**Background**

Garages lift one end or one corner of a car many times a day to change wheels or to set it on stands. They need a hydraulic floor jack that rolls under the vehicle on its own wheels and is pumped by a long handle. The mechanic stands clear of the car and often has only a foot free while lining the jack up. Planned volume is 2,000 a year.

**Goals**

- Rated load 2,000 kg over the whole lift, also when the jacking point catches only one edge of the saddle.
- Saddle no higher than 150 mm when lowered, and at least 530 mm when raised.
- Reach a jacking point 650 mm in from a bumper whose lower edge is 230 mm off the floor.
- Hand force at rated load no more than 400 N.
- Full lift in no more than 60 strokes.
- Saddle can be brought up to the load by foot, with the handle left standing.
- Lowering is controlled from the top of the handle. In the first turn of the control the rated load sinks no faster than 0.15 m/s.

**Constraints**

- Mass no more than 85 kg, so that two people can load it into a van.
- The saddle stays within 3 degrees of level throughout the lift.
- The jack must refuse to pump up more than 125% of its rated load.
- With 150% of the rated load centred on the saddle, nothing may take a permanent set.
- It works on a flat concrete floor, about twenty lifts a day, among oil, water and road salt.
- It must pass the EN 1494 test for mobile jacks.

---

**Getting 380 mm of lift out of 150 mm of height**

The load is 2,000 × 9.81 = 19,620 N, and the saddle must rise at least 380 mm from a height of 150. A vertical ram under the saddle would need three or more nested stages to do that. I lay the ram flat in a long chassis instead, where it turns a lift arm.

The arm is 442 mm long on a shaft 169 mm above the floor. It swings from 13 degrees below level to 41 above, which carries the saddle's rim from 144 to 536 mm. The saddle moves on an arc, so the jack rolls about 110 mm as it lifts. The saddle's centre stays 63 to 171 mm behind the front axle, well inside the wheelbase of about 780 mm.

The chassis is long for the sake of reach. From the saddle's centre to the front of the handle socket is 870 mm lowered and 775 mm raised, and nothing between them stands above 202 mm with the arm down.

**Keeping the saddle level**

A saddle fixed to the arm would tip by the arm's 54 degrees. I hang it in a bracket on the arm's nose, and two links as long as the arm, 442 mm, make a parallelogram with it. The pins and holes have 0.76 mm of play in all, over 32 mm between arm and links at the lowest place: 1.4 degrees. The stem adds 0.2 mm over 33 mm, or 0.35.

A load on one lug sits 57 mm off centre. With the lug fore or aft, the links take 19,620 × 57 / 32 = 35 kN between them. Each is 38 × 10 mm with a 16 mm hole, so 17.5 kN / 220 mm² = 80 MPa. The stud that anchors each link is worked harder: 17.5 kN × 5.7 mm on a 16 mm pin is about 250 MPa.

**Bore, plunger and the mechanic's arm**

The crank pin sits 100 mm straight under the shaft with the arm level, so the ram loses leverage about as fast as the load does. The thrust is greatest with the arm 10 degrees up, where the load hangs 435 mm out and the ram pushes 98.2 mm below the shaft: 19,620 × 435 / 98.2 = 87 kN. On a 50 mm bore that is 44.3 MPa, and I allow 47.5 with friction.

- A 40 mm bore would need 74 MPa with friction, above the 70 MPa of the seals.
- A 60 mm bore with the same plunger would need 56 strokes, near the limit of 60, and a larger cylinder and reservoir.

The plunger is 14 mm and moves 29 mm a stroke, which gives 39 strokes. A 12 mm plunger would need 53, to ease a hand force that is low enough already. At 47.5 MPa the 14 mm plunger takes 7,310 N. Its lever is at most 35 mm and the hand's is 1,127, so the hand gives about 227 N. Friction and springs bring that to an estimated 285 N.

A second, larger pump would bring the saddle up faster, but it adds another bore and set of valves. I let a pedal work the same plunger. It turns on the handle's pivot, and the handle's pin pushes in an open jaw in it, so the foot leaves the handle standing.

**Carrying the thrust**

The crank pin follows an arc, so the power unit must rock. The valve base has 30 mm trunnions in cradles welded inside the side plates. Each trunnion drops down a slot and then moves 3 mm aft into a round seat, where the thrust holds it. Bending there is 43.5 kN × 6.8 mm / 2,650 mm³ = 112 MPa.

The arm has two 10 mm cheeks of S690QL, deepening toward the shaft. The weakest section ahead of the pivot tube, 224 mm from the nose pin, is 103 mm deep: 123 MPa without counting the top plate. At the tube, 105 mm is left under the hole: 87 kN × 77 mm / 37,000 mm³ + 41 MPa = 222 MPa, without counting the tube. The side plates are 8 mm S355, and a strip welded along each slope stiffens the edge. A bent lip only 30 mm wide is too narrow for a press brake in this plate.

The cylinder is 42CrMo4, quenched and tempered, because its thread relief leaves only 61 mm outside the 50 mm bore. At the overload setting of 52 MPa the hoop stress there is 5.1 times that, 265 MPa. With 150% of the rated load it is about 340, close to the yield of C45; 42CrMo4 yields above 600.

**Letting the load down through a swinging handle**

The knob turns a hexagon rod inside the handle. A sliding sleeve and a double universal joint carry the turn to a needle in the valve base, at any handle angle. The needle's nose is 3.92 mm in a 4 mm hole, so for the first turn only that thin ring is open. Further turns bring a sloping flat into play for lighter loads.

**Making 2,000 a year**

- Plates, cheeks and links are laser-cut and reamed at the pivots; frame, arm and bracket are MIG-welded. This needs no press tools, only stock thicknesses and room for the torch.
- Castor brackets and castor forks are pressed; the cover is laser-cut and bent.
- Shafts, pins and tie bars are turned; pins are held by standard circlips.
- Fork and pedal are ductile iron castings, with draft and machining stock. The fork's lower pivot hub is heavy and poorly fed, so it needs a chill in the mould.
- The saddle is a 42CrMo4 forging, hardened, because one lug may bear everything.
- The valve base is milled from S355, with straight drilled passages and plugged ends.
- Ram and plunger are hard-chromed and ground.
- Knob and grips are moulded.

Seals, guide rings, balls, strainer, castor thrust bearings, universal joint, circlips and fasteners are bought.

**Order of assembly**

Weld and paint the frame, arm, bracket and handle. Build the power unit on the bench and set its overload valve to 52 MPa there. Put the links on the frame's studs. Pin the bracket and unit to the arm, lower the whole into the frame with the arm level, so that the crank pin clears the link studs, and push in the main shaft and the link pin. Then fit the arm springs, fork, release drive, pedal, tie bars, cover, handle springs, wheels and castors. The handle goes on last; turn the knob until the rod enters the sleeve. Bleed and test.

**Check against the brief**

- Rated load: met by calculation with a centred load. On one edge: to be tested. With a side lug loaded, the nearer arm cheek may reach 320 MPa without counting the top plate, and the link studs reach 250 with a lug loaded fore or aft. At the pivot tube that cheek may reach 570 without the tube's help, and the saddle's stem 19,620 × 57 / 2,600 mm³ = 430; both need a closer sum before release. In S355 the cheeks would be too near yield, 355, or past it, so they are of S690QL, which is dearer and harder to weld.
- Lowered height 150 mm: 149.2 as drawn at the four lugs, which stand 5 mm above the rim, but not shown for production: 0.2 mm too much along the ram's line lifts them 0.9. The tolerances must be added up and the ram shortened to suit. To keep the lugs low, the dish sits only 4 mm above its bracket; 5 mm higher, the lugs would stand at 154.
- Raised height 530 mm: met, 536 at the rim.
- Reach 650 mm under 230 mm: met, 775 mm at the worst end, under 202 mm.
- Hand force 400 N: estimated 285, to be tested.
- 60 strokes: met, 39.
- Approach by foot: met, but a pedal stroke lifts hardly further than a handle stroke.
- Lowering speed: estimated 0.1 m/s, to be tested.
- Mass 85 kg: met, 73 kg.
- Level within 3 degrees: to be tested with the load on one edge. Play alone gives 1.8 at the lowest place.
- Refusing 125%: met by calculation at exactly 52 MPa. The load's lever is 435 / 98.2 = 4.43 times the ram's at the worst place and 334 / 78.6 = 4.25 at the top. So the overload valve opens at 52 / 47.5 = 109% of the rated load at the worst place and at 114% at the top, or at 102 kN / 4.25 = 24.0 kN, 122%, if the seals had no friction. With the crank pin 20 mm further aft and a lift to 595 mm, the arm's leverage would improve until one setting lifted about 150% at the top. Without friction 53 MPa would already lift 125%, so the valve's setting tolerance and pressure rise in flow must be worked out. Pumping against 125% at full height must confirm the sum.
- 150% centred: to be tested. The arm reaches 185 MPa ahead of its pivot tube and 333 at it. The oil reaches about 66 MPa, under the seals' 70; with the crank pin 20 mm further aft it would reach 69.6. The hoop stress in the cylinder's thread relief is about 340 MPa, against a yield above 600.
- Daily use in dirt, and EN 1494: to be tested, once the welds' fatigue is worked out.

Other points stay open. With stiff seals the empty arm may need a push for the last of its way down, so its springs must be made stronger. When the jack is lowered, 41 mm of the ram still stands out of its nut, where road salt can reach the chrome: a wiper and a boot must be added. The cover's bolts must be eased to reach the oil filler. The corner ahead of the arm's pivot tube is sharp, so the weld must run round the cheek's end there.

design.py (build123d, millimetres) builds the pieces and their assembly, and ends with product, the parts list, where each made piece names the folder of its shop programs. Its other words: bodies: what moves as one, the first standing still; joins: how the copies of a body hold; joints: a tree, each at 0 in the pose drawn; stops: copies that meet at the end of a range; loops: pins that close a linkage; rolls: how it runs on the floor; springs: their two ends; order: each copy with the way it comes from, and how far; show: about six seconds of the product at work; along: threaded on before the wire is fixed; carries: the load of its use; yearly: how many are made in a year; spec: the ratings, loads, sizes and flows of such a product; unit: two parts of one bought reducer or screw. Part 1 of 3:

FILE: design.py
"""Long-chassis hydraulic trolley jack, 2 t, with the saddle's rim 144 to 536 above the floor."""
from math import acos, atan2, cos, degrees, dist, hypot, pi, radians, sin, sqrt, tan

from build123d import *


# Frame: x runs aft from the front axle, and pairs are (x, z)
PLATE_T, INSIDE = 8, 76
OUTSIDE = INSIDE + PLATE_T
NOSE, KNEE, TAIL_X, BOTTOM_Z = (-25, 93), (462, 195), 1049, 23
SLOPE = degrees(atan2(KNEE[1] - NOSE[1], KNEE[0] - NOSE[0]))
FLANGE_L, FLANGE_W, FLANGE_T = 448, 30, 6
SHAFT, TOP_BAR, PIVOT, TAIL_BAR = (505, 169), (800, 170), (1000, 74), (1034, 74)
SHAFT_D, PIVOT_D, BOLT_D, BOLT_HOLE = 30, 25, 10, 11
TOP_BAR_D, TAIL_BAR_D, FIT_D, FIT_L = 20, 22, 11, 15  # the tail tie bar is the handle's stop, and rests on the shanks of two DIN 609 fit bolts
FIT_SOCKET = FIT_L - PLATE_T + 3
COVER_T, COVER_X, COVER_Z, COVER_DEPTH, COVER_SLOPE = 2, (-232, 112), 26, 40, 3  # about the top tie bar
TRUNNION, TRUNNION_D = (TOP_BAR[0], 76), 30
CRADLE_L, CRADLE_Z, CRADLE_T, RIB_L, RIB_H, KEEPER_T, COVER_GAP = 100, (-48, 42), 12, 250, 26, 8, 2
SEAT_IN = 3  # a trunnion comes down this far ahead of its seat, which is round where the ram thrusts
COVER_Y = INSIDE - COVER_GAP
KEEPER_Y = COVER_Y - COVER_T - KEEPER_T
PEG, PEG_D, BAR_NECK, ARM_SPRING_Y, ARM_WIRE, HANDLE_WIRE = (729, 108), 10, 12, 62, 2.8, 2.8
PLAY, CUT_PLAY, END_PLAY, CAST_PLAY = 0.08, 0.3, 0.5, 1.5  # in machined holes, in cut holes, along pins, and at cast faces
STACK_PLAY = 0.8  # at each circlip outside a weldment, for two plates that are 0.3 over (EN 10051) and a width that is 1 over

# Wheels and castors
WHEEL_D, WHEEL_W, WHEEL_RIM, WHEEL_WEB, HUB_D, HUB_L = 95, 46, 7, 10, 40, 27
AXLE, AXLE_D, AXLE_END_D, WHEEL_Y, WHEEL_WASHER_T = (0, WHEEL_D / 2), 25, 20, OUTSIDE + 2, 3
CASTOR_X, CASTOR_Y, CASTOR_TOP = 788, 140, 93
OUTRIGGER_ROOT, OUTRIGGER_TIP, OUTRIGGER_L, OUTRIGGER_T, OUTRIGGER_H, OUTRIGGER_LIP = 126, 104, 88, 5, 48, 16
CASTOR_D, CASTOR_W, TRAIL, RIVET_D = 60, 26, 12, 10
CROWN_L, CROWN_W, CROWN_T, CROWN_EAR = 54, 36, 4, 15
KINGPIN_M, KINGPIN_L = 12, 24
THRUST_BORE, THRUST_D, THRUST_H, RACE_T = 30, 47, 11, 3.5  # bearing 51106, whose ring of balls encloses the trail
CUP_D, CUP_FLOOR, CUP_HUB_D, JOURNAL_D, KINGPIN_FLANGE = 50, 3.5, 20, 16, 3.5
KINGPIN_KEY, KINGPIN_HOLE_L = 5, 8  # a key holds the kingpin while its nut is tightened
SWIVEL_H, CUP_HUB_L = KINGPIN_FLANGE + THRUST_H + CUP_FLOOR, CROWN_T + END_PLAY
CROWN_Z, CROWN_HOLE, KINGPIN_HOLE, RIVET_HOLE = CASTOR_TOP - OUTRIGGER_T - SWIVEL_H, CUP_HUB_D + CUT_PLAY, KINGPIN_M + 0.5, RIVET_D + 0.2
KINGPIN_GRIP = SWIVEL_H + CUP_HUB_L + 0.2

# Lift arm, about the main shaft, and saddle bracket, about its pin
ARM_L, ARM_ANGLE, CHEEK_T, CHEEK_Y = 442, 0, 10, 41  # drawn level, as it is lowered into the frame
TUBE_D, NIPPLE_M, NIPPLE_TURN, SHIM_T = 48.3, 6, 135, 2  # a DN 40 pipe, greased from the front under the raised arm
ARM_TOP_X, ARM_TOP_W, ARM_TOP_T, NOSE_TUBE_D, NOSE_TUBE_WALL = (-382, 18), 110, 3, 30, 4
CRANK, CRANK_D = (0, -100), 25  # straight under the shaft, so that the overload valve holds good over the whole lift
LINK_OFFSET, LINK_W, LINK_T, LINK_PIN_D, STUD_D, STUD_COLLAR = (-35, -41), 38, 10, 16, 28, 35
STUD = (SHAFT[0] + LINK_OFFSET[0], SHAFT[1] + LINK_OFFSET[1])
BRACKET_X, BRACKET_TOP, BRACKET_T, BRACKET_TOP_T, BRACKET_PIN_D = (-56, 48), 54, 8, 15, 20
BRACKET_IN, BRACKET_FRONT_H = CHEEK_Y + 1, 30
LINK_Y = BRACKET_IN + BRACKET_T + END_PLAY
DISH_D, DISH_FLOOR, DISH_RIM, DISH_LUG, LUG_W, DISH_BOSS, SADDLE_TURN = 120, 19, 23, 28, 36, 26, 32
STEM_D, STEM_FILLET, DISH_PARTING = 30, 5, DISH_RIM - 2
DISH_UNDER, STEM_SPIGOT, STEM_PLAY, BOSS_D, BOSS_L = ((STEM_D / 2, 4), (55, 12)), 25, 0.2, 50, 18
STEM_GRIP = BRACKET_TOP_T + BOSS_L + END_PLAY

# Power unit, about its trunnions
BASE_W, BASE_H, BASE_REAR, BASE_FACE, SPIGOT_L, FLOOR_X = 126, 100, 30, -42, 12, -26
BORE, ROD_D, STROKE, PISTON_L = 50, 40, 91, 46
GUIDE_T, GUIDE_W, PISTON_GUIDE_Z, NUT_GUIDE_Z, ROD_SEAL_Z, SEAL_Z = 2.5, 9.7, 14, -12.7, -17.5, (3, 11)
CYLINDER_D, CYLINDER_M, CYLINDER_PITCH, CYLINDER_AF, FLATS_L = 65, 64, 2, 60, 28
PILOT_D, PILOT_L, GLAND_D, GLAND_Z, BACK_UP_T = 60, 11, 64.1, (3.5, 8.3), 1.4
BYPASS_D, BYPASS_Z = 1, STROKE + SEAL_Z[0]  # the ram's seal uncovers it 2 before the piston meets the top nut
BYPASS_MOUTH = (-CYLINDER_D / 2, 0, BYPASS_Z), (1, 0, 0), 3, 4
CYLINDER_L = STROKE + PISTON_L - 0.5  # the top nut seats on the reservoir
NUT_X = FLOOR_X - STROKE - PISTON_L
NUT_L, NUT_AF, NUT_HEX, NUT_SOCKET, NUT_FLANGE = 22, 70, 14, 18, 6
TANK_D, TANK_WALL, TANK_SEAT, FILLER_D, FILLER_AT = 100, 4, 94, 10, 60
TANK_L = BASE_FACE - NUT_X - NUT_FLANGE
RAM_L, RAM_SPIGOT_D, RAM_SPIGOT_L = 200, 25, 21
CONNECTOR_X, CONNECTOR_W, CONNECTOR_H, SET_SCREW_X, SET_SCREW_M, SPIGOT_HOLE = (-22, 46), 60, 45, 35, 8, RAM_SPIGOT_L + 2
PUMP_Z, PLUNGER_D, BARREL_M, BARREL_AF, BARREL_HEX, BARREL_L, PORT_DEPTH = -32, 14, 24, 30, 14, 60, 20
PLUNGER_PLAY, PLUNGER_L, PLUNGER_SEAT = 0.06, 95, 16  # the last two from the plunger's eye
CUP_SEAT_D, CUP_SEAT_L, PLUNGER_HOLE = 8, 5, ((0, 0, -PLUNGER_L), (0, 0, 1), 3.3, 11, 4, 0.7, 9)
BARREL_PITCH, BARREL_SPIGOT, PORT_THREAD, PORT_RECESS_D, SOCKET_THREAD = 1.5, 16, 17.5, 29.5, 13.5
PUMP_LINK_L, PUMP_LINK_W, PUMP_LINK_T, PUMP_PIN_D = 70, 18, 4, 8
NEEDLE_Z, NEEDLE_M, NEEDLE_PITCH, NEEDLE_TURNS, NEEDLE_TIP, STOP_Y = 24, 12, 1.25, 3, 40, 14
METER_L, METER_SLOPE = 4.5, 0.3
CHECK_X, RELIEF_X, RELIEF_Z, RETURN_X, VENT_Y, SUCTION_Z, PORT_Z = -13, 2, -24, 0.5, -29, -38.5, 22
PLUG_M, PLUG_AF, PLUG_L, RING_D, RING_T, RECESS_D, RING_RECESS, DOWEL_D, DOWEL_L = 16, 22, 16, 20, 1.5, 20.5, 0.8, 6, 55
BARREL_X = BASE_REAR - RING_RECESS + 2
POINT = tan(radians(31))  # a drill's point, for each mm of radius
FRONT_X, SIDE_Y, ROOF_Z = BASE_FACE - SPIGOT_L, -BASE_W / 2, BASE_H / 2
AFT, FORE, ACROSS, NEAR, TOP, DOWN = (1, 0, 0), (-1, 0, 0), (0, 1, 0), (0, -1, 0), (0, 0, 1), (0, 0, -1)
PASSAGES = {  # mouth, way, drill, depth, then thread, pitch and its depth
    "valve plug": ((CHECK_X, 0, ROOF_Z), DOWN, 14.5, 46, PLUG_M, 1.5, 19),  # this bore and the overload screw's admit the 12 mm holder of the seats' tools
    "delivery ball": ((CHECK_X, 0, ROOF_Z), DOWN, 10.5, 69.5),
    "suction ball": ((CHECK_X, 0, ROOF_Z), DOWN, 7, 78),
    "suction seat": ((CHECK_X, 0, ROOF_Z), DOWN, 4, 87),
    "suction": ((FRONT_X, 0, SUCTION_Z), AFT, 6, CHECK_X - FRONT_X),
    "pump": ((BASE_REAR - PORT_DEPTH, 0, RELIEF_Z), FORE, 4, 21),  # enters above the suction ball, so that the stroke drives the ball shut
    "delivery": ((FLOOR_X, 0, PORT_Z), AFT, 4, 9),  # at the top, clear of the piston's face, so that air bleeds out
    "overload screw": ((RELIEF_X, SIDE_Y, RELIEF_Z), ACROSS, 14.5, 36, PLUG_M, 1.5, 30),
    "overload": ((RELIEF_X, SIDE_Y, RELIEF_Z), ACROSS, 12.5, 53),
    "overload seat": ((RELIEF_X, SIDE_Y, RELIEF_Z), ACROSS, 2.5, -SIDE_Y),
    "overload vent": ((FRONT_X, VENT_Y, RELIEF_Z), AFT, 6, RELIEF_X - FRONT_X),
    "needle thread": ((BASE_REAR, 0, NEEDLE_Z), FORE, 10.8, 18, NEEDLE_M, NEEDLE_PITCH, 15),
    "needle": ((BASE_REAR, 0, NEEDLE_Z), FORE, 8, 32),
    "needle seat": ((BASE_REAR, 0, NEEDLE_Z), FORE, 4, 39),
    "needle stop": ((BASE_REAR, STOP_Y, NEEDLE_Z), FORE, 5, 16, 6, 1, 13),
    "return plug": ((RETURN_X, SIDE_Y, NEEDLE_Z), ACROSS, 7, 36, 8, 1, 11),
    "return": ((RETURN_X, SIDE_Y, NEEDLE_Z), ACROSS, 5.5, 61),
    "return vent": ((FRONT_X, VENT_Y, NEEDLE_Z), AFT, 6, RETURN_X - FRONT_X),
}
REAMED = "suction ball", "suction seat", "overload seat", "needle", "needle seat"  # each seat is then coined with a ball and leak-tested
STRAINER_D, STRAINER_L, STRAINER_SPIGOT = 8, 25, 8
SUCTION_BALL, DELIVERY_BALL, RELIEF_BALL, BALL_LIFT = 6, 9, 4, 1.5
RELIEF_SPRING_Y, RELIEF_SPRING_L, DIMPLE = -14, 22, 1.6

# Handle, fork and pedal, about the pivot, with z along the handle
HANDLE_LEAN, HANDLE_SWING, HANDLE_X, HANDLE_D, HANDLE_WALL, HANDLE_Z = 13.3, 50, -50, 32, 3.5, (82, 1150)
CROSSBAR_Z, CROSSBAR_D, CROSSBAR_WALL, CROSSBAR_L = 1126, 20, 1.5, 254
GRIP_L, GRIP_END, GRIP_D, GRIP_NECK, GRIP_FLANGE, GRIP_BORE, GRIP_VENT = 97, 4, 28.5, 25, 31, CROSSBAR_D - 1, 4
KNOB_D, KNOB_H, KNOB_WAIST, KNOB_SKIRT, KNOB_FLUTES, KNOB_SCREW_Z, KNOB_TURN = 46, 43, 10, 4, 12, 12, 60
SOCKET_D, SOCKET_Z, COLLAR_D, COLLAR_H, CLAMP, SLIT_W = 44, (72, 146), 48, 11, (-17, 135), 2.5
FORK_IN, FORK_OUT, CLAMP_Y = 15, 26, 13
FORK_HUB_D, FORK_HUB_Y, SPOT_D, SPOT_Y, SPACER_D, SPACER_WALL = 42, 30, 21, FORK_OUT - CAST_PLAY, 32, 3
PEDAL_PIN, PEDAL_PIN_D, PEDAL_T, SHANK_T, PEDAL_SWING = (-2, 109), 12, 12, 16, HANDLE_SWING + 2
TREAD, TREAD_W, TREAD_T, TREAD_RIBS = ((77, 221), (117, 246), (158, 265)), 36, 6, 13
PEDAL_EYE, PEDAL_EYE_R, PEDAL_HUB_D, ANCHOR, HANDLE_SPRING_Y = (22, -27), 11, 36, (-32, 66), 38
ROD_AF, ROD_Z, SLEEVE_D, SLEEVE_L, SLEEVE_HEX = 10, (90, 1180), 22, 110, 22
SLEEVE_MOUTH, GUIDE_Z, GUIDE_L, GUIDE_D, GUIDE_BORE = 18, 198, 16, HANDLE_D - 2 * HANDLE_WALL - 0.8, ROD_AF + 1.7
JOINT_D, JOINT_HUB, JOINT_BORE, JOINT_PIN_Z, JOINT_L, JOINT_X = 16, 26, 10, 20, 70, 106.5
ROD_GUIDE_D, SLEEVE_AF, ROD_PIN_D, ROLL_PIN_D, KNOB_SCREW_M = ROD_AF + 2, ROD_AF + 0.5, 3, 4, 5
SLEEVE_Z, SLIT_D, SLIT_AT = JOINT_PIN_Z - 6, 125, (0, 158)
SOCKET_BORE, SLEEVE_HOLE, FORK_M, DRAFT = HANDLE_D + 0.2, SLEEVE_D + 0.5, 8, 1.5
# DIN 471, by shaft: groove, its width, ring thickness, height of the lugs, width of the back, plier holes, gap
CIRCLIPS = {8: (7.6, 0.9, 0.8, 3.2, 1.5, 1.2, 1.8), 12: (11.5, 1.1, 1, 3.3, 1.8, 1.7, 3.3), 14: (13.4, 1.1, 1, 3.5, 2.1, 1.7, 3.3),
            16: (15.2, 1.1, 1, 3.7, 2.2, 1.7, 3.3), 20: (19, 1.3, 1.2, 4, 2.6, 2, 3.6), 25: (23.9, 1.3, 1.2, 4.4, 3, 2, 4.2), 30: (28.6, 1.6, 1.5, 5, 3.5, 2, 4.2)}
# Half the length between each pin's circlips
SHAFT_GRIP, CRANK_GRIP, PEDAL_GRIP = OUTSIDE + STACK_PLAY, CHEEK_Y + STACK_PLAY, SPOT_Y + 0.3
BRACKET_GRIP, LINK_GRIP = BRACKET_IN + BRACKET_T + STACK_PLAY, LINK_Y + LINK_T + STACK_PLAY
PUMP_LINK_Y, AXLE_SHOULDER = PLUNGER_D / 2 + 0.3, WHEEL_Y + HUB_L + END_PLAY
PUMP_GRIP, AXLE_GRIP, STUD_GRIP = PUMP_LINK_Y + PUMP_LINK_T, AXLE_SHOULDER + WHEEL_WASHER_T + 0.3, LINK_Y - END_PLAY
PINS = {  # diameter, grip, length beyond the groove
    "Main shaft": (SHAFT_D, SHAFT_GRIP, 4), "Pivot pin": (PIVOT_D, SHAFT_GRIP, 4), "Crank pin": (CRANK_D, CRANK_GRIP, 3), "Link pin": (LINK_PIN_D, LINK_GRIP, 3),
    "Bracket pin": (BRACKET_PIN_D, BRACKET_GRIP, 3), "Pedal pin": (PEDAL_PIN_D, PEDAL_GRIP, 4), "Pump pin": (PUMP_PIN_D, PUMP_GRIP, 1.5),
}
UP, CUT = (Align.CENTER, Align.CENTER, Align.MIN), Mode.SUBTRACT


def at(point, y=0, angle=0):
    """A place in the side view, turned about y."""
    return Pos(point[0], y, point[1]) * Rot(0, angle, 0)


def xz(place):
    return place.position.X, place.position.Z


def aim(a, b):
    """At a, with z toward b."""
    return at(a, 0, degrees(atan2(b[0] - a[0], b[1] - a[1])))


def seat(passage, hole, ball=0):
    """Depth of the edge where a hole leaves a passage's floor, or of the centre of a ball that lies on it."""
    d, depth, r = *PASSAGES[passage][2:4], PASSAGES[hole][2] / 2
    return depth + (d / 2 - r) * POINT - (sqrt(ball**2 / 4 - r**2) if ball else 0)


def lift_at(reach):
    """The arm's turn from where it stands, when the crank pin is so far from the trunnions."""
    a, b = hypot(*CRANK), dist(SHAFT, TRUNNION)
    return degrees(acos((a * a + b * b - reach**2) / (2 * a * b)) - acos((a * a + b * b - REACH**2) / (2 * a * b)))


# Where the linkages stand
ARM, FORK = at(SHAFT, 0, ARM_ANGLE), at(PIVOT, 0, HANDLE_LEAN)
BRACKET, CRANK_PIN = at(xz(ARM * Pos(-ARM_L, 0, 0))), xz(ARM * at(CRANK))
REACH, REACH_LOW = dist(CRANK_PIN, TRUNNION), RAM_L + CONNECTOR_X[1] - FLOOR_X
UNIT = at(TRUNNION, 0, degrees(atan2(CRANK_PIN[1] - TRUNNION[1], TRUNNION[0] - CRANK_PIN[0])))
EYE_X, EYE_Z = xz(UNIT.inverse() * FORK * at(PEDAL_EYE))
PLUNGER_X = EYE_X - sqrt(PUMP_LINK_L**2 - (EYE_Z - PUMP_Z) ** 2)
LOW_JOINT = xz(UNIT * Pos(JOINT_X, 0, NEEDLE_Z))
JOINT_OFF = xz(FORK.inverse() * at(LOW_JOINT))
JOINT_Z = JOINT_OFF[1] + sqrt(JOINT_L**2 - (HANDLE_X - JOINT_OFF[0]) ** 2)
DELIVERY_Z = ROOF_Z - seat("delivery ball", "suction ball", DELIVERY_BALL)
SUCTION_BALL_Z = ROOF_Z - seat("suction ball", "suction seat", SUCTION_BALL)
SUCTION_LIFT = round(DELIVERY_Z - SUCTION_BALL_Z - (DELIVERY_BALL + SUCTION_BALL) / 2, 2)
PLUG_Z, BALL_STOP_Z = ROOF_Z - RING_RECESS + RING_T, DELIVERY_Z + DELIVERY_BALL / 2 + BALL_LIFT
DOWEL_HOLE = round(BALL_STOP_Z + DOWEL_L - PLUG_Z + PLUG_L, 1)
RELIEF_Y = SIDE_Y + seat("overload", "overload seat", RELIEF_BALL)
NEEDLE_X, NEEDLE_STEM, NEEDLE_SEAL = BASE_REAR - seat("needle", "needle seat"), 5, 6
NEEDLE_COLLAR = BASE_REAR + 10 - NEEDLE_TURNS * NEEDLE_PITCH  # opens until it meets the stop screw's head
NEEDLE_THREAD = (BASE_REAR - 13, NEEDLE_COLLAR - 5.5)
METER_D, KNOB_Z = PASSAGES["needle seat"][2] - PLAY, HANDLE_Z[1] - KNOB_SKIRT
METER_FLAT = (METER_D / 2, NEEDLE_X - NEEDLE_PITCH), (METER_D / 2 - METER_SLOPE * (METER_L - NEEDLE_PITCH), NEEDLE_X - METER_L)
ROD_PIN_WAY = (sin(radians(KNOB_TURN)), cos(radians(KNOB_TURN)), 0)  # in line with the crossbar


# Features
def outline(*corners, mode=Mode.ADD):
    """A face through corners (x, y) or (x, y, radius)."""
    with BuildSketch() as face:
        Polygon(*[c[:2] for c in corners], align=None)
        for x, y, *radius in corners:
            if radius:
                fillet(face.vertices().sort_by_distance((x, y, 0))[0], radius[0])
    add(face.sketch, mode=mode)


def circles(d, *centres, mode=CUT):
    with Locations(*centres):
        Circle(d / 2, mode=mode)


def arc_slot(centre, r, start, sweep, width):
    with BuildSketch(mode=Mode.PRIVATE) as slot:
        with BuildLine():
            path = CenterArc(centre, r, start, sweep)
        SlotArc(path, width)
    return slot.face()


def rod(d, z0, z1, mode=Mode.ADD, bore=0):
    """A round step, or a ring, along z."""
    with BuildSketch(Plane.XY.offset(z0)) as section:
        Circle(d / 2)
        if bore:
            Circle(bore / 2, mode=CUT)
    extrude(section.sketch, z1 - z0, (0, 0, 1), mode=mode)


def groove(root, z0, z1):
    rod(root + 30, z0, z1, CUT, root)


def cone(d0, d1, z0, z1, mode=Mode.ADD):
    with Locations((0, 0, z0)):
        Cone(d0 / 2, d1 / 2, z1 - z0, align=UP, mode=mode)


def hexagon(af, z0, z1, mode=Mode.ADD):
    with BuildSketch(Plane.XY.offset(z0)) as section:
        RegularPolygon(af / 2, 6, major_radius=False)
    extrude(section.sketch, z1 - z0, (0, 0, 1), mode=mode)


def bevel(part, size, *rims):
    """Chamfers the round edges (diameter, z)."""
    rounds = part.edges().filter_by(GeomType.CIRCLE)
    chamfer([e for e in rounds for d, z in rims if abs(2 * e.radius - d) + abs(e.arc_center.Z - z) < 0.01], size)


def drilled(mouth, way, d, depth, thread=0, pitch=0, thread_depth=0):
    """A drilled hole with its point, and its thread."""
    with Locations(Plane(mouth, z_dir=way)):
        Cylinder(d / 2, depth, align=UP, mode=CUT)
        if thread:
            Cylinder(thread / 2, thread_depth, align=UP, mode=CUT)
        with Locations((0, 0, depth)):
            Cone(d / 2, 0, d / 2 * POINT, align=UP, mode=CUT)


def cross_hole(d, z, way=ACROSS, one_side=False):
    with Locations(Plane((0, 0, z), z_dir=way)):
        Cylinder(d / 2, 4 * TANK_D, align=UP if one_side else Align.CENTER, mode=CUT)


# Frame
def make_side_plate():
    with BuildPart() as plate:
        with BuildSketch():
            outline((NOSE[0], BOTTOM_Z, 20), (TAIL_X, BOTTOM_Z, 30), (TAIL_X, KNEE[1], 28), KNEE, (*NOSE, 6))
            circles(AXLE_D + CUT_PLAY, AXLE)
            circles(STUD_D + CUT_PLAY, STUD)
            circles(SHAFT_D + 0.2, SHAFT)
            circles(PIVOT_D, PIVOT)
            circles(BOLT_HOLE + CUT_PLAY, TOP_BAR)
            circles(FIT_D, TAIL_BAR)
        extrude(amount=PLATE_T / 2, both=True)
    return plate.part


def make_flange():  # a welded strip, too narrow for the brake in this plate
    with BuildPart() as flange:
        with BuildSketch():
            outline((-FLANGE_L, 0), (0, 0), (0, 6), (-90, FLANGE_W, 200), (-FLANGE_L, FLANGE_W, 10))
        extrude(amount=FLANGE_T / 2, both=True)
    return flange.part

def make_front_axle():
    root, width = CIRCLIPS[AXLE_END_D][:2]
    end = AXLE_GRIP + width + 3
    with BuildPart() as axle:
        rod(AXLE_D, 0, OUTSIDE)
        rod(AXLE_D - PLAY, OUTSIDE, AXLE_SHOULDER)
        rod(AXLE_END_D - PLAY, OUTSIDE, end)
        groove(root, AXLE_GRIP, AXLE_GRIP + width)
        bevel(axle, 1, (AXLE_END_D - PLAY, end))
        mirror(about=Plane.XY)
    return axle.part


def make_link_stud():  # welded round its collar inside the plate, and round its end outside
    root, width = CIRCLIPS[LINK_PIN_D][:2]
    with BuildPart() as stud:
        rod(LINK_PIN_D - PLAY, STUD_GRIP - 4, INSIDE)
        rod(STUD_COLLAR, LINK_Y + LINK_T + 0.7, INSIDE)
        rod(STUD_D, INSIDE, OUTSIDE + 3)
        rod(14, OUTSIDE + 3, OUTSIDE + 5)
        groove(root, STUD_GRIP - width, STUD_GRIP)
        bevel(stud, 1, (LINK_PIN_D - PLAY, STUD_GRIP - 4), (14, OUTSIDE + 5))
        bevel(stud, 2, (STUD_D, OUTSIDE + 3))
    return stud.part

def make_cradle():  # takes the ram's thrust, and its rib keeps the side plate from bowing
    slot, half, (foot, top) = TRUNNION_D + CUT_PLAY, CRADLE_L / 2, CRADLE_Z
    with BuildPart() as cradle:
        with BuildSketch():
            outline((-RIB_L, foot, 5), (half, foot, 10), (half, top, 10), (-half, top, 10), (-half, foot + RIB_H, 10), (-RIB_L, foot + RIB_H, 5))
            SlotCenterPoint((-SEAT_IN, top), (-SEAT_IN, SEAT_IN), slot, mode=CUT)
            SlotCenterPoint((-SEAT_IN / 2, SEAT_IN / 2), (0, 0), slot, mode=CUT)
        extrude(amount=CRADLE_T / 2, both=True)
    return cradle.part


def make_keeper():  # holds a trunnion down in its cradle
    bolt = TOP_BAR[1] - TRUNNION[1]
    foot, front, rear = (TRUNNION_D + CUT_PLAY) / 2, -TRUNNION_D / 2 - SEAT_IN, TRUNNION_D / 2 - SEAT_IN
    with BuildPart() as keeper:
        with BuildSketch():
            outline((front, foot, 2), (rear, foot, 2), (rear, bolt + 16, 10), (front, bolt + 16, 10))
            circles(BOLT_HOLE, (0, bolt))
        extrude(amount=KEEPER_T / 2, both=True)
    return keeper.part


def make_spring_peg():
    with BuildPart() as peg:
        rod(PEG_D + 4, 0, INSIDE - ARM_SPRING_Y + 6)
        groove(PEG_D, INSIDE - ARM_SPRING_Y - 2, INSIDE - ARM_SPRING_Y + 2)
        bevel(peg, 1, (PEG_D + 4, INSIDE - ARM_SPRING_Y + 6))
    return peg.part


def tie_hole(half, fit=0):
    return (0, 0, half), DOWN, 8.5, 23 + fit, BOLT_D, 1.5, 20 + fit


def make_tie_bar(d, half, spring_y=0, fit=0):
    with BuildPart() as bar:
        rod(d, 0, half)
        bevel(bar, 0.5, (d, half))
        drilled(*tie_hole(half, fit))
        if fit:  # reamed for the fit bolt's shank
            drilled((0, 0, half), DOWN, FIT_D - 0.2, fit + 0.5, FIT_D, 0, fit)
        if spring_y:  # for the handle springs' hooks
            groove(BAR_NECK, spring_y - 2, spring_y + 2)
        mirror(about=Plane.XY)
    return bar.part


def make_cover():
    with BuildPart() as cover:
        with BuildSketch(Plane.YZ.offset(COVER_X[0])):
            for inset, mode in (0, Mode.ADD), (COVER_T, CUT):
                y, top, foot, r = COVER_Y - inset, COVER_Z - inset, COVER_Z - COVER_DEPTH, 2 * COVER_T - inset
                outline((-y, foot), (y, foot), (y, top, r), (-y, top, r), mode=mode)
        extrude(amount=COVER_X[1] - COVER_X[0])
        with BuildSketch(Plane.XZ):  # open slots: with its bolts eased, the cover comes off and bares the filler plug
            SlotCenterPoint((0, -COVER_DEPTH), (0, 0), BOLT_HOLE)
        extrude(amount=INSIDE, both=True, mode=CUT)
    return cover.part


# Wheels and castors
def make_wheel(bore=AXLE_D, stock=0):
    mid, lean = WHEEL_W / 2, WHEEL_W / 2 * tan(radians(DRAFT))
    r, hub, rim, web = WHEEL_D / 2, HUB_D / 2, WHEEL_D / 2 - WHEEL_RIM, (HUB_L - 2 - WHEEL_WEB, HUB_L - 2)
    with BuildPart() as wheel:
        with BuildSketch(Plane.XZ):
            outline((bore / 2, -stock), (hub - 1, -stock), (hub, web[0], 3), (rim - 1, web[0], 3), (rim, 0, 2.5), (r - lean, 0, 3.5), (r, mid),
                    (r - lean, WHEEL_W, 3.5), (rim, WHEEL_W, 2.5), (rim - 1, web[1], 3), (hub + 3, web[1], 3), (hub - 1.5 * stock, HUB_L + stock), (bore / 2, HUB_L + stock))
        revolve(axis=Axis.Z)
    return wheel.part


def outrigger_form(inset, back=0, depth=OUTRIGGER_H):
    """The castor bracket's outside, or with an inset its inside."""
    taper = (OUTRIGGER_ROOT - OUTRIGGER_TIP) / 2 / OUTRIGGER_L
    root, tip, y = OUTRIGGER_ROOT / 2 - inset + back * taper, OUTRIGGER_TIP / 2 - inset * (1 - taper), OUTRIGGER_L - inset
    with BuildPart() as form:
        with BuildSketch(Plane.XY.offset(-inset)):
            outline((-root, -back), (root, -back), (tip, y, 25 - inset), (-tip, y, 25 - inset))
        extrude(amount=inset - depth)
        fillet(form.edges().group_by(Axis.Z)[-1].sort_by(Axis.Y)[1:], 13 - inset)
    return form.part


def make_castor_bracket():
    with BuildPart() as bracket:
        add(outrigger_form(0, 5))
        add(outrigger_form(OUTRIGGER_T, 5), mode=CUT)
        with BuildSketch(Plane.YZ):
            outline((0, -OUTRIGGER_H), (60, -OUTRIGGER_LIP, 20), (OUTRIGGER_L + 1, -OUTRIGGER_LIP), (OUTRIGGER_L + 1, 1), (0, 1))
        extrude(amount=OUTRIGGER_ROOT, both=True, mode=Mode.INTERSECT)
        with Locations((0, CASTOR_Y - OUTSIDE)):
            Hole(KINGPIN_HOLE / 2)
    return bracket.part


def castor_leg():
    """Corners of a leg of the castor fork, from the foot of its bend."""
    drop, top = CASTOR_D / 2 - CROWN_Z, -2 * CROWN_T
    return (-CROWN_L / 2, top), (-CROWN_L / 2, drop - CROWN_EAR, 12), (-4, drop - CROWN_EAR, 12), (CROWN_L / 2, top - 12), (CROWN_L / 2, top)


def make_castor_fork():
    with BuildPart() as fork:
        with BuildSketch(Plane.YZ):
            for inset, mode in (0, Mode.ADD), (CROWN_T, CUT):
                y, r = CROWN_W / 2 - inset, 2 * CROWN_T - inset
                outline((-y, -CROWN_Z), (y, -CROWN_Z), (y, -inset, r), (-y, -inset, r), mode=mode)
        extrude(amount=CROWN_L / 2, both=True)
        with BuildSketch(Plane.XZ):
            outline(*castor_leg(), (CROWN_L / 2, 0), (-CROWN_L / 2, 0))
            circles(RIVET_HOLE, (-TRAIL, CASTOR_D / 2 - CROWN_Z))
        extrude(amount=CROWN_W, both=True, mode=Mode.INTERSECT)
        Hole(CROWN_HOLE / 2)
    return fork.part


def make_race_cup():  # welded on the fork's crown: it bears, centres and shields the lower race, and holds its grease
    with BuildPart() as cup:
        rod(CUP_D, 0, CUP_FLOOR + THRUST_H - RACE_T - 0.5)
        rod(CUP_HUB_D, -CUP_HUB_L, 0)
        rod(THRUST_D + 0.2, CUP_FLOOR, SWIVEL_H, CUT)
        Hole(JOURNAL_D / 2)
    return cup.part


def make_kingpin():  # its flange bears the upper race and its journal takes the side load
    root, width = CIRCLIPS[JOURNAL_D][:2]
    with BuildPart() as pin:
        rod(38, -KINGPIN_FLANGE, 0)
        rod(THRUST_D - 2, -KINGPIN_FLANGE, -1.5)
        rod(THRUST_BORE - 0.02, CUP_FLOOR + 1 - SWIVEL_H, 0)
        rod(JOURNAL_D - PLAY, -KINGPIN_GRIP - 3, 0)
        groove(root, -KINGPIN_GRIP - width, -KINGPIN_GRIP)
        bevel(pin, 0.5, (JOURNAL_D - PLAY, -KINGPIN_GRIP - 3), (THRUST_BORE - 0.02, CUP_FLOOR + 1 - SWIVEL_H))
        rod(KINGPIN_M, 0, KINGPIN_L)
        groove(KINGPIN_M - 2.5, 0, 3.15)
        bevel(pin, 1.2, (KINGPIN_M, KINGPIN_L))
        drilled((0, 0, KINGPIN_L), DOWN, KINGPIN_KEY, KINGPIN_HOLE_L)
        hexagon(KINGPIN_KEY + 0.1, KINGPIN_L - KINGPIN_KEY, KINGPIN_L, CUT)
    return pin.part


def make_castor_wheel(bore=RIVET_HOLE):
    r, half = CASTOR_D / 2, CASTOR_W / 2
    with BuildPart() as wheel:
        with BuildSketch(Plane.XZ):
            outline((bore / 2, 0), (r, 0), (r - 0.5, half, 5), (r - 8, half, 1.5), (r - 10, half - 5, 3), (12, half - 5, 3), (10, half), (bore / 2, half))
        revolve(axis=Axis.Z)
        mirror(about=Plane.XY)
    return wheel.part


# Lift arm, links and saddle
def make_arm_cheek():
    nose, top = -ARM_L - 24, TUBE_D / 2
    with BuildPart() as cheek:
        with BuildSketch():
            outline((nose, -22, 20), (CRANK[0] + 32, CRANK[1] - 37, 28), (46, 10, 8), (-20, 10), (-20, top), (nose, top, 20))
            circles(TUBE_D + CUT_PLAY, (0, 0))
            circles(CRANK_D, CRANK)
            circles(BRACKET_PIN_D, (-ARM_L, 0))
        extrude(amount=CHEEK_T / 2, both=True)
    return cheek.part


def make_arm_top():
    with BuildPart() as top:
        with BuildSketch():
            with Locations((sum(ARM_TOP_X) / 2, 0)):
                RectangleRounded(ARM_TOP_X[1] - ARM_TOP_X[0], ARM_TOP_W, 3)
        extrude(amount=ARM_TOP_T)
    return top.part


def make_tube(d, bore, length):
    with BuildPart() as tube:
        rod(d, 0, length, bore=bore)
    return tube.part


def make_nose_tube():
    return make_tube(NOSE_TUBE_D, NOSE_TUBE_D - 2 * NOSE_TUBE_WALL, 2 * (CHEEK_Y - CHEEK_T))


def make_pivot_collar():  # keeps the fork in the middle
    return make_tube(SPACER_D, SPACER_D - 2 * SPACER_WALL, INSIDE - FORK_HUB_Y - END_PLAY)


def make_spring(name, hooks=False):
    wire, outer, fitted = SPRINGS[name]
    r, end = (outer - wire) / 2, (outer - 1.5 * wire) * hooks
    with BuildPart() as spring:
        rod(outer, end, fitted - end, bore=outer - 2 * wire)
        if hooks:
            with Locations((0, 0, r), (0, 0, fitted - r)):
                Torus(r, wire / 2, rotation=(90, 0, 0))
            with Locations((0, 0, end + wire / 2), (0, 0, fitted - end - wire / 2)):
                Box(2 * r, 1.2 * wire, wire)
            rod(outer + 1, 0, fitted, Mode.INTERSECT)
    return spring.part


def make_pivot_tube():
    half = INSIDE - SHIM_T - END_PLAY
    with BuildPart() as tube:
        rod(TUBE_D, -half, half, bore=SHAFT_D)
        cross_hole(NIPPLE_M, 0, AFT, one_side=True)  # for the grease nipple
    return tube.part


def make_pin(name):
    """A pin with a circlip groove at each end."""
    d, grip, end = PINS[name]
    root, width = CIRCLIPS[d][:2]
    with BuildPart() as pin:
        rod(d - PLAY, 0, grip + width + end)
        groove(root, grip, grip + width)
        bevel(pin, end / 4, (d - PLAY, grip + width + end))
        mirror(about=Plane.XY)
    return pin.part


def make_crank_pin():  # its ends carry the return springs
    with BuildPart() as pin:
        rod(PEG_D + 4, 0, ARM_SPRING_Y + 6)
        groove(PEG_D, ARM_SPRING_Y - 2, ARM_SPRING_Y + 2)
        bevel(pin, 1, (PEG_D + 4, ARM_SPRING_Y + 6))
        mirror(about=Plane.XY)
        add(make_pin("Crank pin"))
    return pin.part


def make_link(length, width, t, pin_d):
    with BuildPart() as link:
        with BuildSketch():
            SlotCenterPoint((-length / 2, 0), (0, 0), width)
            circles(pin_d, (0, 0), (-length, 0))
        extrude(amount=t / 2, both=True)
    return link.part


def make_bracket_cheek():
    front, rear, top, foot = BRACKET_X[0], BRACKET_X[1] + 4, BRACKET_TOP - 9, LINK_OFFSET[1] - 16
    with BuildPart() as cheek:
        with BuildSketch():
            outline((front, foot, 18), (-22, foot, 16), (rear, 3, 10), (rear, top, 10), (front, top, 3))
            circles(BRACKET_PIN_D, (0, 0))
            circles(LINK_PIN_D, LINK_OFFSET)
        extrude(amount=BRACKET_T / 2, both=True)
    return cheek.part


def make_bracket_top():
    with BuildPart() as top:
        with BuildSketch():
            with Locations((sum(BRACKET_X) / 2, 0)):
                RectangleRounded(BRACKET_X[1] - BRACKET_X[0], 2 * BRACKET_IN, 1)
            circles(STEM_D, (0, 0))
        extrude(amount=-BRACKET_TOP_T)
    return top.part


def make_bracket_front():
    with BuildPart() as front:
        with BuildSketch():
            Rectangle(BRACKET_FRONT_H, 2 * BRACKET_IN, align=(Align.MIN, Align.CENTER))
        extrude(amount=BRACKET_T)
    return front.part


def make_saddle_boss():  # under the bracket's top, so that the stem is held over 33
    return make_tube(BOSS_D, STEM_SPIGOT, BOSS_L)


def saddle_form(*stem):
    """The forged dish on a stem of those corners; it bears the rated load on one lug."""
    r, z = DISH_D / 2, DISH_FLOOR
    with BuildPart() as form:
        with BuildSketch(Plane.XZ):
            outline(*stem, (*DISH_UNDER[1], 9), (r, DISH_PARTING), (r - 1, DISH_LUG, 1.5), (r - 5.5, DISH_LUG, 1.5), (r - 9, z, 3),
                    (DISH_BOSS / 2 + 2, z, 3), (DISH_BOSS / 2 - 1, z + 1.5, 3), (0, z + 1.5))
        revolve(axis=Axis.Z)
        with BuildSketch(Plane.XY.offset(DISH_RIM)):  # leaves four lugs with sloping ends
            with GridLocations(DISH_D + LUG_W, DISH_D + LUG_W, 2, 2):
                Rectangle(DISH_D, DISH_D)
        extrude(amount=DISH_LUG - DISH_RIM + 1, taper=-45, mode=CUT)
    return form.part


def make_saddle():
    root, width = CIRCLIPS[STEM_SPIGOT][:2]
    r, spigot, end = (STEM_D - STEM_PLAY) / 2, (STEM_SPIGOT - STEM_PLAY) / 2, -STEM_GRIP - 4
    with BuildPart() as saddle:
        add(saddle_form((0, end), (spigot, end), (spigot, -BRACKET_TOP_T), (r, -BRACKET_TOP_T), (r, DISH_UNDER[0][1], STEM_FILLET)))
        groove(root, -STEM_GRIP - width, -STEM_GRIP)
        bevel(saddle, 1, (2 * spigot, end))
    return saddle.part


# Power unit
def tank_spigot(z):
    """A spigot for the reservoir, from z, with the groove of its O-ring."""
    rod(TANK_SEAT - 0.4, z, z + SPIGOT_L)
    groove(TANK_SEAT - 4.8, z + 4, z + 8)


def make_valve_base():
    with BuildPart() as nose:
        tank_spigot(-BASE_FACE)
        bevel(nose, 1.5, (TANK_SEAT - 0.4, -FRONT_X))
    with BuildPart() as socket:  # for the cylinder: seal bore with its groove, relief and thread
        relief = FLOOR_X - FRONT_X - SOCKET_THREAD
        rod(PILOT_D, 0, relief)
        rod(GLAND_D, *GLAND_Z)
        rod(CYLINDER_M + 1, relief - 4, relief)
        rod(CYLINDER_M, relief, FLOOR_X - FRONT_X)
    with BuildPart() as base:
        with Locations((BASE_FACE, 0, 0)):
            Box(BASE_REAR - BASE_FACE, BASE_W, BASE_H, align=(Align.MIN, Align.CENTER, Align.CENTER))
        add(nose.part, rotation=(0, -90, 0))
        Cylinder(TRUNNION_D / 2, 2 * INSIDE - 2 * END_PLAY, rotation=(90, 0, 0))
        with Locations((FLOOR_X, 0, 0)):
            add(socket.part, rotation=(0, -90, 0), mode=CUT)
        with Locations((CHECK_X, 0, ROOF_Z - RING_RECESS)):  # a spot face that seats and centres the plug's ring
            Cylinder(RECESS_D / 2, RING_RECESS, align=UP, mode=CUT)
        with Locations(Plane((BASE_REAR, 0, PUMP_Z), z_dir=FORE)):  # the pump's port, with a spot face that centres and confines the barrel's ring
            Cylinder(PORT_RECESS_D / 2, RING_RECESS, align=UP, mode=CUT)
            Cylinder((BARREL_M - BARREL_PITCH) / 2, PORT_DEPTH, align=UP, mode=CUT)
            Cylinder(BARREL_M / 2, PORT_THREAD, align=UP, mode=CUT)
        for passage in PASSAGES.values():
            drilled(*passage)
    return base.part


def make_cylinder():
    with BuildPart() as cylinder:
        cone(PILOT_D - 1.5, PILOT_D - 0.05, 0, 2.5)  # the pilot enters the base's O-ring, which needs no preload
        rod(PILOT_D - 0.05, 2.5, PILOT_L)
        rod(CYLINDER_M, PILOT_L, CYLINDER_L)
        rod(CYLINDER_D, PILOT_L + NUT_SOCKET + 5, CYLINDER_L - NUT_SOCKET - 5)
        for z in PILOT_L + NUT_SOCKET + 5, CYLINDER_L - NUT_SOCKET:  # thread reliefs
            groove(CYLINDER_M - 3, z - 5, z)
        bevel(cylinder, 1.5, (CYLINDER_M, PILOT_L), (CYLINDER_M, CYLINDER_L))
        rod(BORE, 0, CYLINDER_L, CUT)
        cone(BORE, BORE + 2, CYLINDER_L - 4, CYLINDER_L, CUT)  # lead-in for the ram's seal
        with GridLocations(0, CYLINDER_AF + 10, 1, 2), Locations((0, 0, CYLINDER_L - FLATS_L)):  # spanner flats, which also vent the rod side past the nut's thread
            Box(CYLINDER_D, 10, FLATS_L, align=UP, mode=CUT)
        drilled(*BYPASS_MOUTH)
        cross_hole(BYPASS_D, BYPASS_Z, FORE, one_side=True)  # its inner edge is brushed round after honing
    return cylinder.part


def make_reservoir():
    with BuildPart() as tank:
        rod(TANK_D, 0, TANK_L / 2, bore=TANK_D - 2 * TANK_WALL)
        rod(TANK_SEAT, 0, SPIGOT_L + 1, CUT)  # a bored seat for the O-ring, with its lead-in
        cone(TANK_SEAT + 2, TANK_SEAT, 0, 3, CUT)
        mirror(about=Plane.XY.offset(TANK_L / 2))
        cross_hole(FILLER_D, FILLER_AT, AFT, one_side=True)
    return tank.part


def make_top_nut():
    with BuildPart() as nut:
        hexagon(NUT_AF, -NUT_L, NUT_HEX - NUT_L)
        rod(TANK_D - 1, NUT_HEX - NUT_L, NUT_FLANGE)
        tank_spigot(NUT_FLANGE)
        rod(CYLINDER_M, 0, NUT_SOCKET, CUT)
        rod(CYLINDER_M + 1, 0, 4, CUT)
        rod(ROD_D + 0.5, -NUT_L, 0, CUT)
        rod(ROD_D + 2 * GUIDE_T, NUT_GUIDE_Z, NUT_GUIDE_Z + GUIDE_W, CUT)  # the rod's guide ring
        rod(ROD_D + 5.1, ROD_SEAL_Z - 2, ROD_SEAL_Z + 2, CUT)  # and its O-ring, lightly squeezed for little drag
        bevel(nut, 1.5, (TANK_SEAT - 0.4, NUT_SOCKET))
    return nut.part

def make_ram():
    with BuildPart() as ram:
        rod(BORE - 4, 0, SEAL_Z[1])
        rod(BORE - 0.3, SEAL_Z[1], PISTON_GUIDE_Z + GUIDE_W + 3)
        rod(BORE - 2, SEAL_Z[1], PISTON_L)
        rod(ROD_D - PLAY, PISTON_L, RAM_L)
        rod(RAM_SPIGOT_D - PLAY, RAM_L, RAM_L + RAM_SPIGOT_L)
        groove(BORE - 10, *SEAL_Z)  # U-cup 40 x 50 x 7
        groove(BORE - 2 * GUIDE_T - PLAY, PISTON_GUIDE_Z, PISTON_GUIDE_Z + GUIDE_W)  # guide ring
        bevel(ram, 1.5, (BORE - 4, 0), (ROD_D - PLAY, RAM_L), (RAM_SPIGOT_D - PLAY, RAM_L + RAM_SPIGOT_L))
    return ram.part

def make_connector():
    with BuildPart() as block:
        with Locations((CONNECTOR_X[0], 0, 0)):
            Box(CONNECTOR_X[1] - CONNECTOR_X[0], CONNECTOR_W, CONNECTOR_H, align=(Align.MIN, Align.CENTER, Align.CENTER))
        cross_hole(CRANK_D, 0)
        drilled((CONNECTOR_X[1], 0, 0), FORE, RAM_SPIGOT_D - 0.5, SPIGOT_HOLE + 0.5, RAM_SPIGOT_D, 0, SPIGOT_HOLE)
        with Locations((SET_SCREW_X, 0, 0)):
            Cylinder(SET_SCREW_M / 2, CONNECTOR_H, align=UP, mode=CUT)
        cross_hole(NIPPLE_M, 0, FORE, one_side=True)  # for the crank pin's grease nipple
    return block.part


def make_pump_barrel():
    with BuildPart() as barrel:
        rod(BARREL_M, -BARREL_SPIGOT, 0)
        groove(BARREL_M - 2.4, -3.15, 0)
        hexagon(BARREL_AF, 0, BARREL_HEX)
        rod(20, BARREL_HEX, BARREL_L)
        rod(PLUNGER_D, -BARREL_SPIGOT, BARREL_L, CUT)
        cone(PLUNGER_D, PLUNGER_D + 1.5, BARREL_L - 3, BARREL_L, CUT)  # lead-in for the plunger's seal
        bevel(barrel, 1, (BARREL_M, -BARREL_SPIGOT), (20, BARREL_L))
    return barrel.part


def make_plunger():
    d, (root, width) = PLUNGER_D - PLUNGER_PLAY, CIRCLIPS[PLUNGER_D][:2]
    with BuildPart() as plunger:
        rod(CUP_SEAT_D, -PLUNGER_L, 0)  # the U-cup 8 x 14 x 4 slides on, and a washer and screw keep it
        rod(d, CUP_SEAT_L - PLUNGER_L, 9)
        groove(root, -PLUNGER_SEAT + 2.5, -PLUNGER_SEAT + 2.5 + width)
        bevel(plunger, 0.5, (CUP_SEAT_D, -PLUNGER_L))
        bevel(plunger, 1, (d, 9))
        drilled(*PLUNGER_HOLE)
        cross_hole(PUMP_PIN_D, 0)
    return plunger.part


def make_needle():
    slope, end = tan(radians(NEEDLE_TIP / 2)), JOINT_X - JOINT_PIN_Z + 6
    with BuildPart() as needle:
        rod(METER_D, NEEDLE_X - METER_L, NEEDLE_X)
        cone(METER_D, NEEDLE_STEM, NEEDLE_X - PLAY / 2 / slope, NEEDLE_X + 0.5 / slope)  # meets the seat's edge
        with BuildSketch(Plane.XZ.rotated((0, 0, 180))):  # the metering flat
            outline(*METER_FLAT, (METER_D / 2, NEEDLE_X - METER_L))
        extrude(amount=METER_D, both=True, mode=CUT)
        rod(NEEDLE_STEM, NEEDLE_X + 0.5 / slope, NEEDLE_SEAL - 2.5)
        rod(PASSAGES["needle"][2] - PLAY, NEEDLE_SEAL - 2.5, NEEDLE_THREAD[0])
        groove(5.6, NEEDLE_SEAL - 1.1, NEEDLE_SEAL + 1.1)  # O-ring
        rod(NEEDLE_M, *NEEDLE_THREAD)
        rod(JOINT_BORE - 0.04, NEEDLE_THREAD[1], end)
        rod(18, NEEDLE_COLLAR - 3, NEEDLE_COLLAR)
        bevel(needle, 1, (NEEDLE_M, NEEDLE_THREAD[0]), (JOINT_BORE - 0.04, end))
        cross_hole(ROLL_PIN_D, JOINT_X - JOINT_PIN_Z)
    return needle.part


def make_valve_plug():  # carries the pin that limits the lift of the balls
    with BuildPart() as plug:
        hexagon(PLUG_AF, 0, 7)
        rod(PLUG_M, -PLUG_L, 0)
        groove(PLUG_M - 2.3, -2.5, 0)
        bevel(plug, 1, (PLUG_M, -PLUG_L))
        drilled((0, 0, -PLUG_L), TOP, DOWEL_D, DOWEL_HOLE)
    return plug.part


def make_spring_seat():  # its dimple holds the ball, and its stem guides the spring and limits the lift
    top, tip = round(RELIEF_Y - RELIEF_BALL / sqrt(2) + DIMPLE - RELIEF_SPRING_Y, 2), BALL_LIFT - RELIEF_SPRING_L
    with BuildPart() as button:
        rod(11.5, 0, top)
        rod(6.5, tip, 0)
        bevel(button, 0.5, (6.5, tip))
        bevel(button, 2, (11.5, top))  # stays 1.3 off the floor of its bore
        with Locations((0, 0, top - DIMPLE)):
            Cone(0, DIMPLE, DIMPLE, align=UP, mode=CUT)
    return button.part


# Handle and pedal; fork and pedal lie as they are cast, parted at z = 0
def fork_blank(stock=0):
    """The fork as cast, with stock on its machined faces."""
    with BuildPart() as fork:
        with BuildSketch(Plane.XY.offset(FORK_IN)):
            outline((-68, 98, 4), (-68, 66, 10), (-24, 10, 20), (-24, -26, 22), (46, -26, 18), (46, 2, 4), (23, 2, 4), (8, 45, 20),
                    (PEDAL_PIN[0] + 17, 100, 20), (PEDAL_PIN[0] + 15, PEDAL_PIN[1] + 16, 14), (PEDAL_PIN[0] - 14, PEDAL_PIN[1] + 14, 12), (-22, 98, 4))
        extrude(amount=FORK_OUT - FORK_IN, taper=DRAFT)
        with BuildSketch(Plane.XY.offset(FORK_OUT)):
            Circle(FORK_HUB_D / 2)
            circles(19, ANCHOR, mode=Mode.ADD)
        extrude(amount=FORK_HUB_Y - FORK_OUT + stock, taper=30)
        with BuildSketch():  # clamp lug
            SlotCenterPoint((CLAMP[0] - 6, CLAMP[1]), CLAMP, 20)
        extrude(amount=CLAMP_Y, taper=DRAFT)
        mirror(about=Plane.XY)
        with BuildSketch():  # socket and collar, with draft on their ends
            r, c = SOCKET_D / 2, COLLAR_D / 2
            with Locations((HANDLE_X, 0)):
                outline((0, SOCKET_Z[0] - 0.6), (r, SOCKET_Z[0], 2), (r, SOCKET_Z[1] - COLLAR_H - 1), (c, SOCKET_Z[1] - COLLAR_H), (c, SOCKET_Z[1], 1.5), (0, SOCKET_Z[1] + 0.6))
        revolve(axis=Axis((HANDLE_X, 0, 0), (0, 1, 0)))
    return fork.part


def stop_slot(swing=HANDLE_SWING):
    """The tail tie bar's path through the fork or the pedal: it runs free, and meets the ends."""
    r, play = dist(PIVOT, TAIL_BAR), 0.75
    return arc_slot((0, 0), r, HANDLE_LEAN + degrees(play / r), swing - 2 * degrees(play / r), TAIL_BAR_D + 2 * play)


def jaw_slot():
    """The pedal's open jaw: the fork's pin pushes on its end, and is left behind when the pedal is trodden."""
    r, play = hypot(*PEDAL_PIN), 1.5
    return arc_slot((0, 0), r, degrees(atan2(*PEDAL_PIN[::-1]) + (play + PLAY / 2) / r), 12, PEDAL_PIN_D + 2 * play)


def make_fork():
    with BuildPart() as fork:
        add(fork_blank())
        with BuildSketch():
            add(stop_slot())
            for d, centre in (PIVOT_D, (0, 0)), (PEDAL_PIN_D, PEDAL_PIN), (FORK_M, ANCHOR), (FORK_M, CLAMP):
                circles(d, centre, mode=Mode.ADD)
        extrude(amount=FORK_HUB_Y, both=True, mode=CUT)
        with Locations(Plane((HANDLE_X, HANDLE_Z[0], 0), z_dir=ACROSS)):
            Cylinder(SOCKET_BORE / 2, SOCKET_Z[1], align=UP, mode=CUT)
            Cylinder(SLEEVE_HOLE / 2, 24, mode=CUT)
        with Locations(*[Plane((*PEDAL_PIN, s * SPOT_Y), z_dir=(0, 0, s)) for s in (1, -1)]):  # spot faces for the circlips
            Cylinder(SPOT_D / 2, FORK_OUT, align=UP, mode=CUT)
        with Locations(SLIT_AT):
            Cylinder(SLIT_D / 2, SLIT_W, mode=CUT)
        with Locations(Plane(CLAMP, z_dir=DOWN)):  # the clamp bolt's clearance
            Cylinder((FORK_M + 1) / 2, CLAMP_Y, align=UP, mode=CUT)
    return fork.part


def pedal_blank():  # it turns on the handle's pivot pin, so that the foot puts no load on the handle
    heel, middle, toe = TREAD
    (x, z), hub = PEDAL_EYE, FORK_HUB_D / 2
    with BuildPart() as pedal:
        with BuildSketch():  # the short leg, between the pump links
            outline((-11, -17), (x - 6, z - 9), (x + 9.5, z + 4), (19, 7))
            Circle(hub)
            circles(2 * PEDAL_EYE_R, PEDAL_EYE, mode=Mode.ADD)
        extrude(amount=PEDAL_T / 2, taper=DRAFT)
        with BuildSketch():  # the long leg
            outline((-17, 0), (-20, 30, 60), (-9, 112), (20, 134), (22, 95, 40), (4, 42, 40), (4, 0))
        extrude(amount=SHANK_T / 2 - 0.5, taper=DRAFT)
        with BuildSketch():  # shank
            with BuildLine():
                ThreePointArc((-11, 115), (33, 178), (heel[0] + 12, heel[1] + 4))
                Line((heel[0] + 12, heel[1] + 4), (toe[0] - 14, toe[1] - 9))
                ThreePointArc((toe[0] - 14, toe[1] - 9), (56, 181), (7, 103))
                Line((7, 103), (-11, 115))
            make_face()
        extrude(amount=SHANK_T / 2, taper=DRAFT)
        with BuildSketch():
            circles(28, PEDAL_PIN, mode=Mode.ADD)
            Circle(PEDAL_HUB_D / 2)
        extrude(amount=FORK_IN - CAST_PLAY, taper=DRAFT)
        with BuildSketch():  # ribbed tread
            with BuildLine(mode=Mode.PRIVATE):
                top = ThreePointArc(heel, middle, toe)
            SlotArc(top.moved(Pos(1.5, -2.5)), TREAD_T)
        extrude(amount=TREAD_W / 2, taper=DRAFT)
        with BuildSketch():
            circles(5, *[top @ ((k + 0.7) / (TREAD_RIBS + 0.4)) + (0.6, -1) for k in range(TREAD_RIBS)], mode=Mode.ADD)
        extrude(amount=TREAD_W / 2, taper=DRAFT)
        mirror(about=Plane.XY)
    return pedal.part


def make_pedal():
    with BuildPart() as pedal:
        add(pedal_blank())
        for slot in stop_slot(PEDAL_SWING), jaw_slot():
            extrude(slot, FORK_IN, both=True, mode=CUT)
        Hole(PIVOT_D / 2)
        with Locations(PEDAL_EYE):
            Hole(PUMP_PIN_D / 2)
    return pedal.part


def make_handle_tube():
    with BuildPart() as tube:
        rod(HANDLE_D, *HANDLE_Z, bore=HANDLE_D - 2 * HANDLE_WALL)
        cross_hole(CROSSBAR_D, CROSSBAR_Z)
    return tube.part


def make_crossbar():
    with BuildPart() as bar:
        rod(CROSSBAR_D, -CROSSBAR_L / 2, CROSSBAR_L / 2, bore=CROSSBAR_D - 2 * CROSSBAR_WALL)
        cross_hole(ROD_GUIDE_D, 0)  # guides the release rod
    return bar.part


def make_grip():
    neck, flange = GRIP_NECK / 2, GRIP_FLANGE / 2
    with BuildPart() as grip:
        with BuildSketch(Plane.XZ):
            with BuildLine():
                ThreePointArc((neck, 6), (GRIP_D / 2, GRIP_L / 2), (neck, GRIP_L - 6))
                Polyline((neck, GRIP_L - 6), (0, GRIP_L - 6), (0, 6), (neck, 6))
            make_face()
            outline((0, 0), (flange, 0, 1.5), (flange, 4, 1.5), (neck, 6), (0, 6))
            outline((0, GRIP_L - 6), (neck, GRIP_L - 6), (flange, GRIP_L - 4, 1.5), (flange, GRIP_L, 1.5), (0, GRIP_L))
        revolve(axis=Axis.Z)
        rod(GRIP_BORE, 0, GRIP_L - GRIP_END, CUT)
        Hole(GRIP_VENT / 2)
    return grip.part
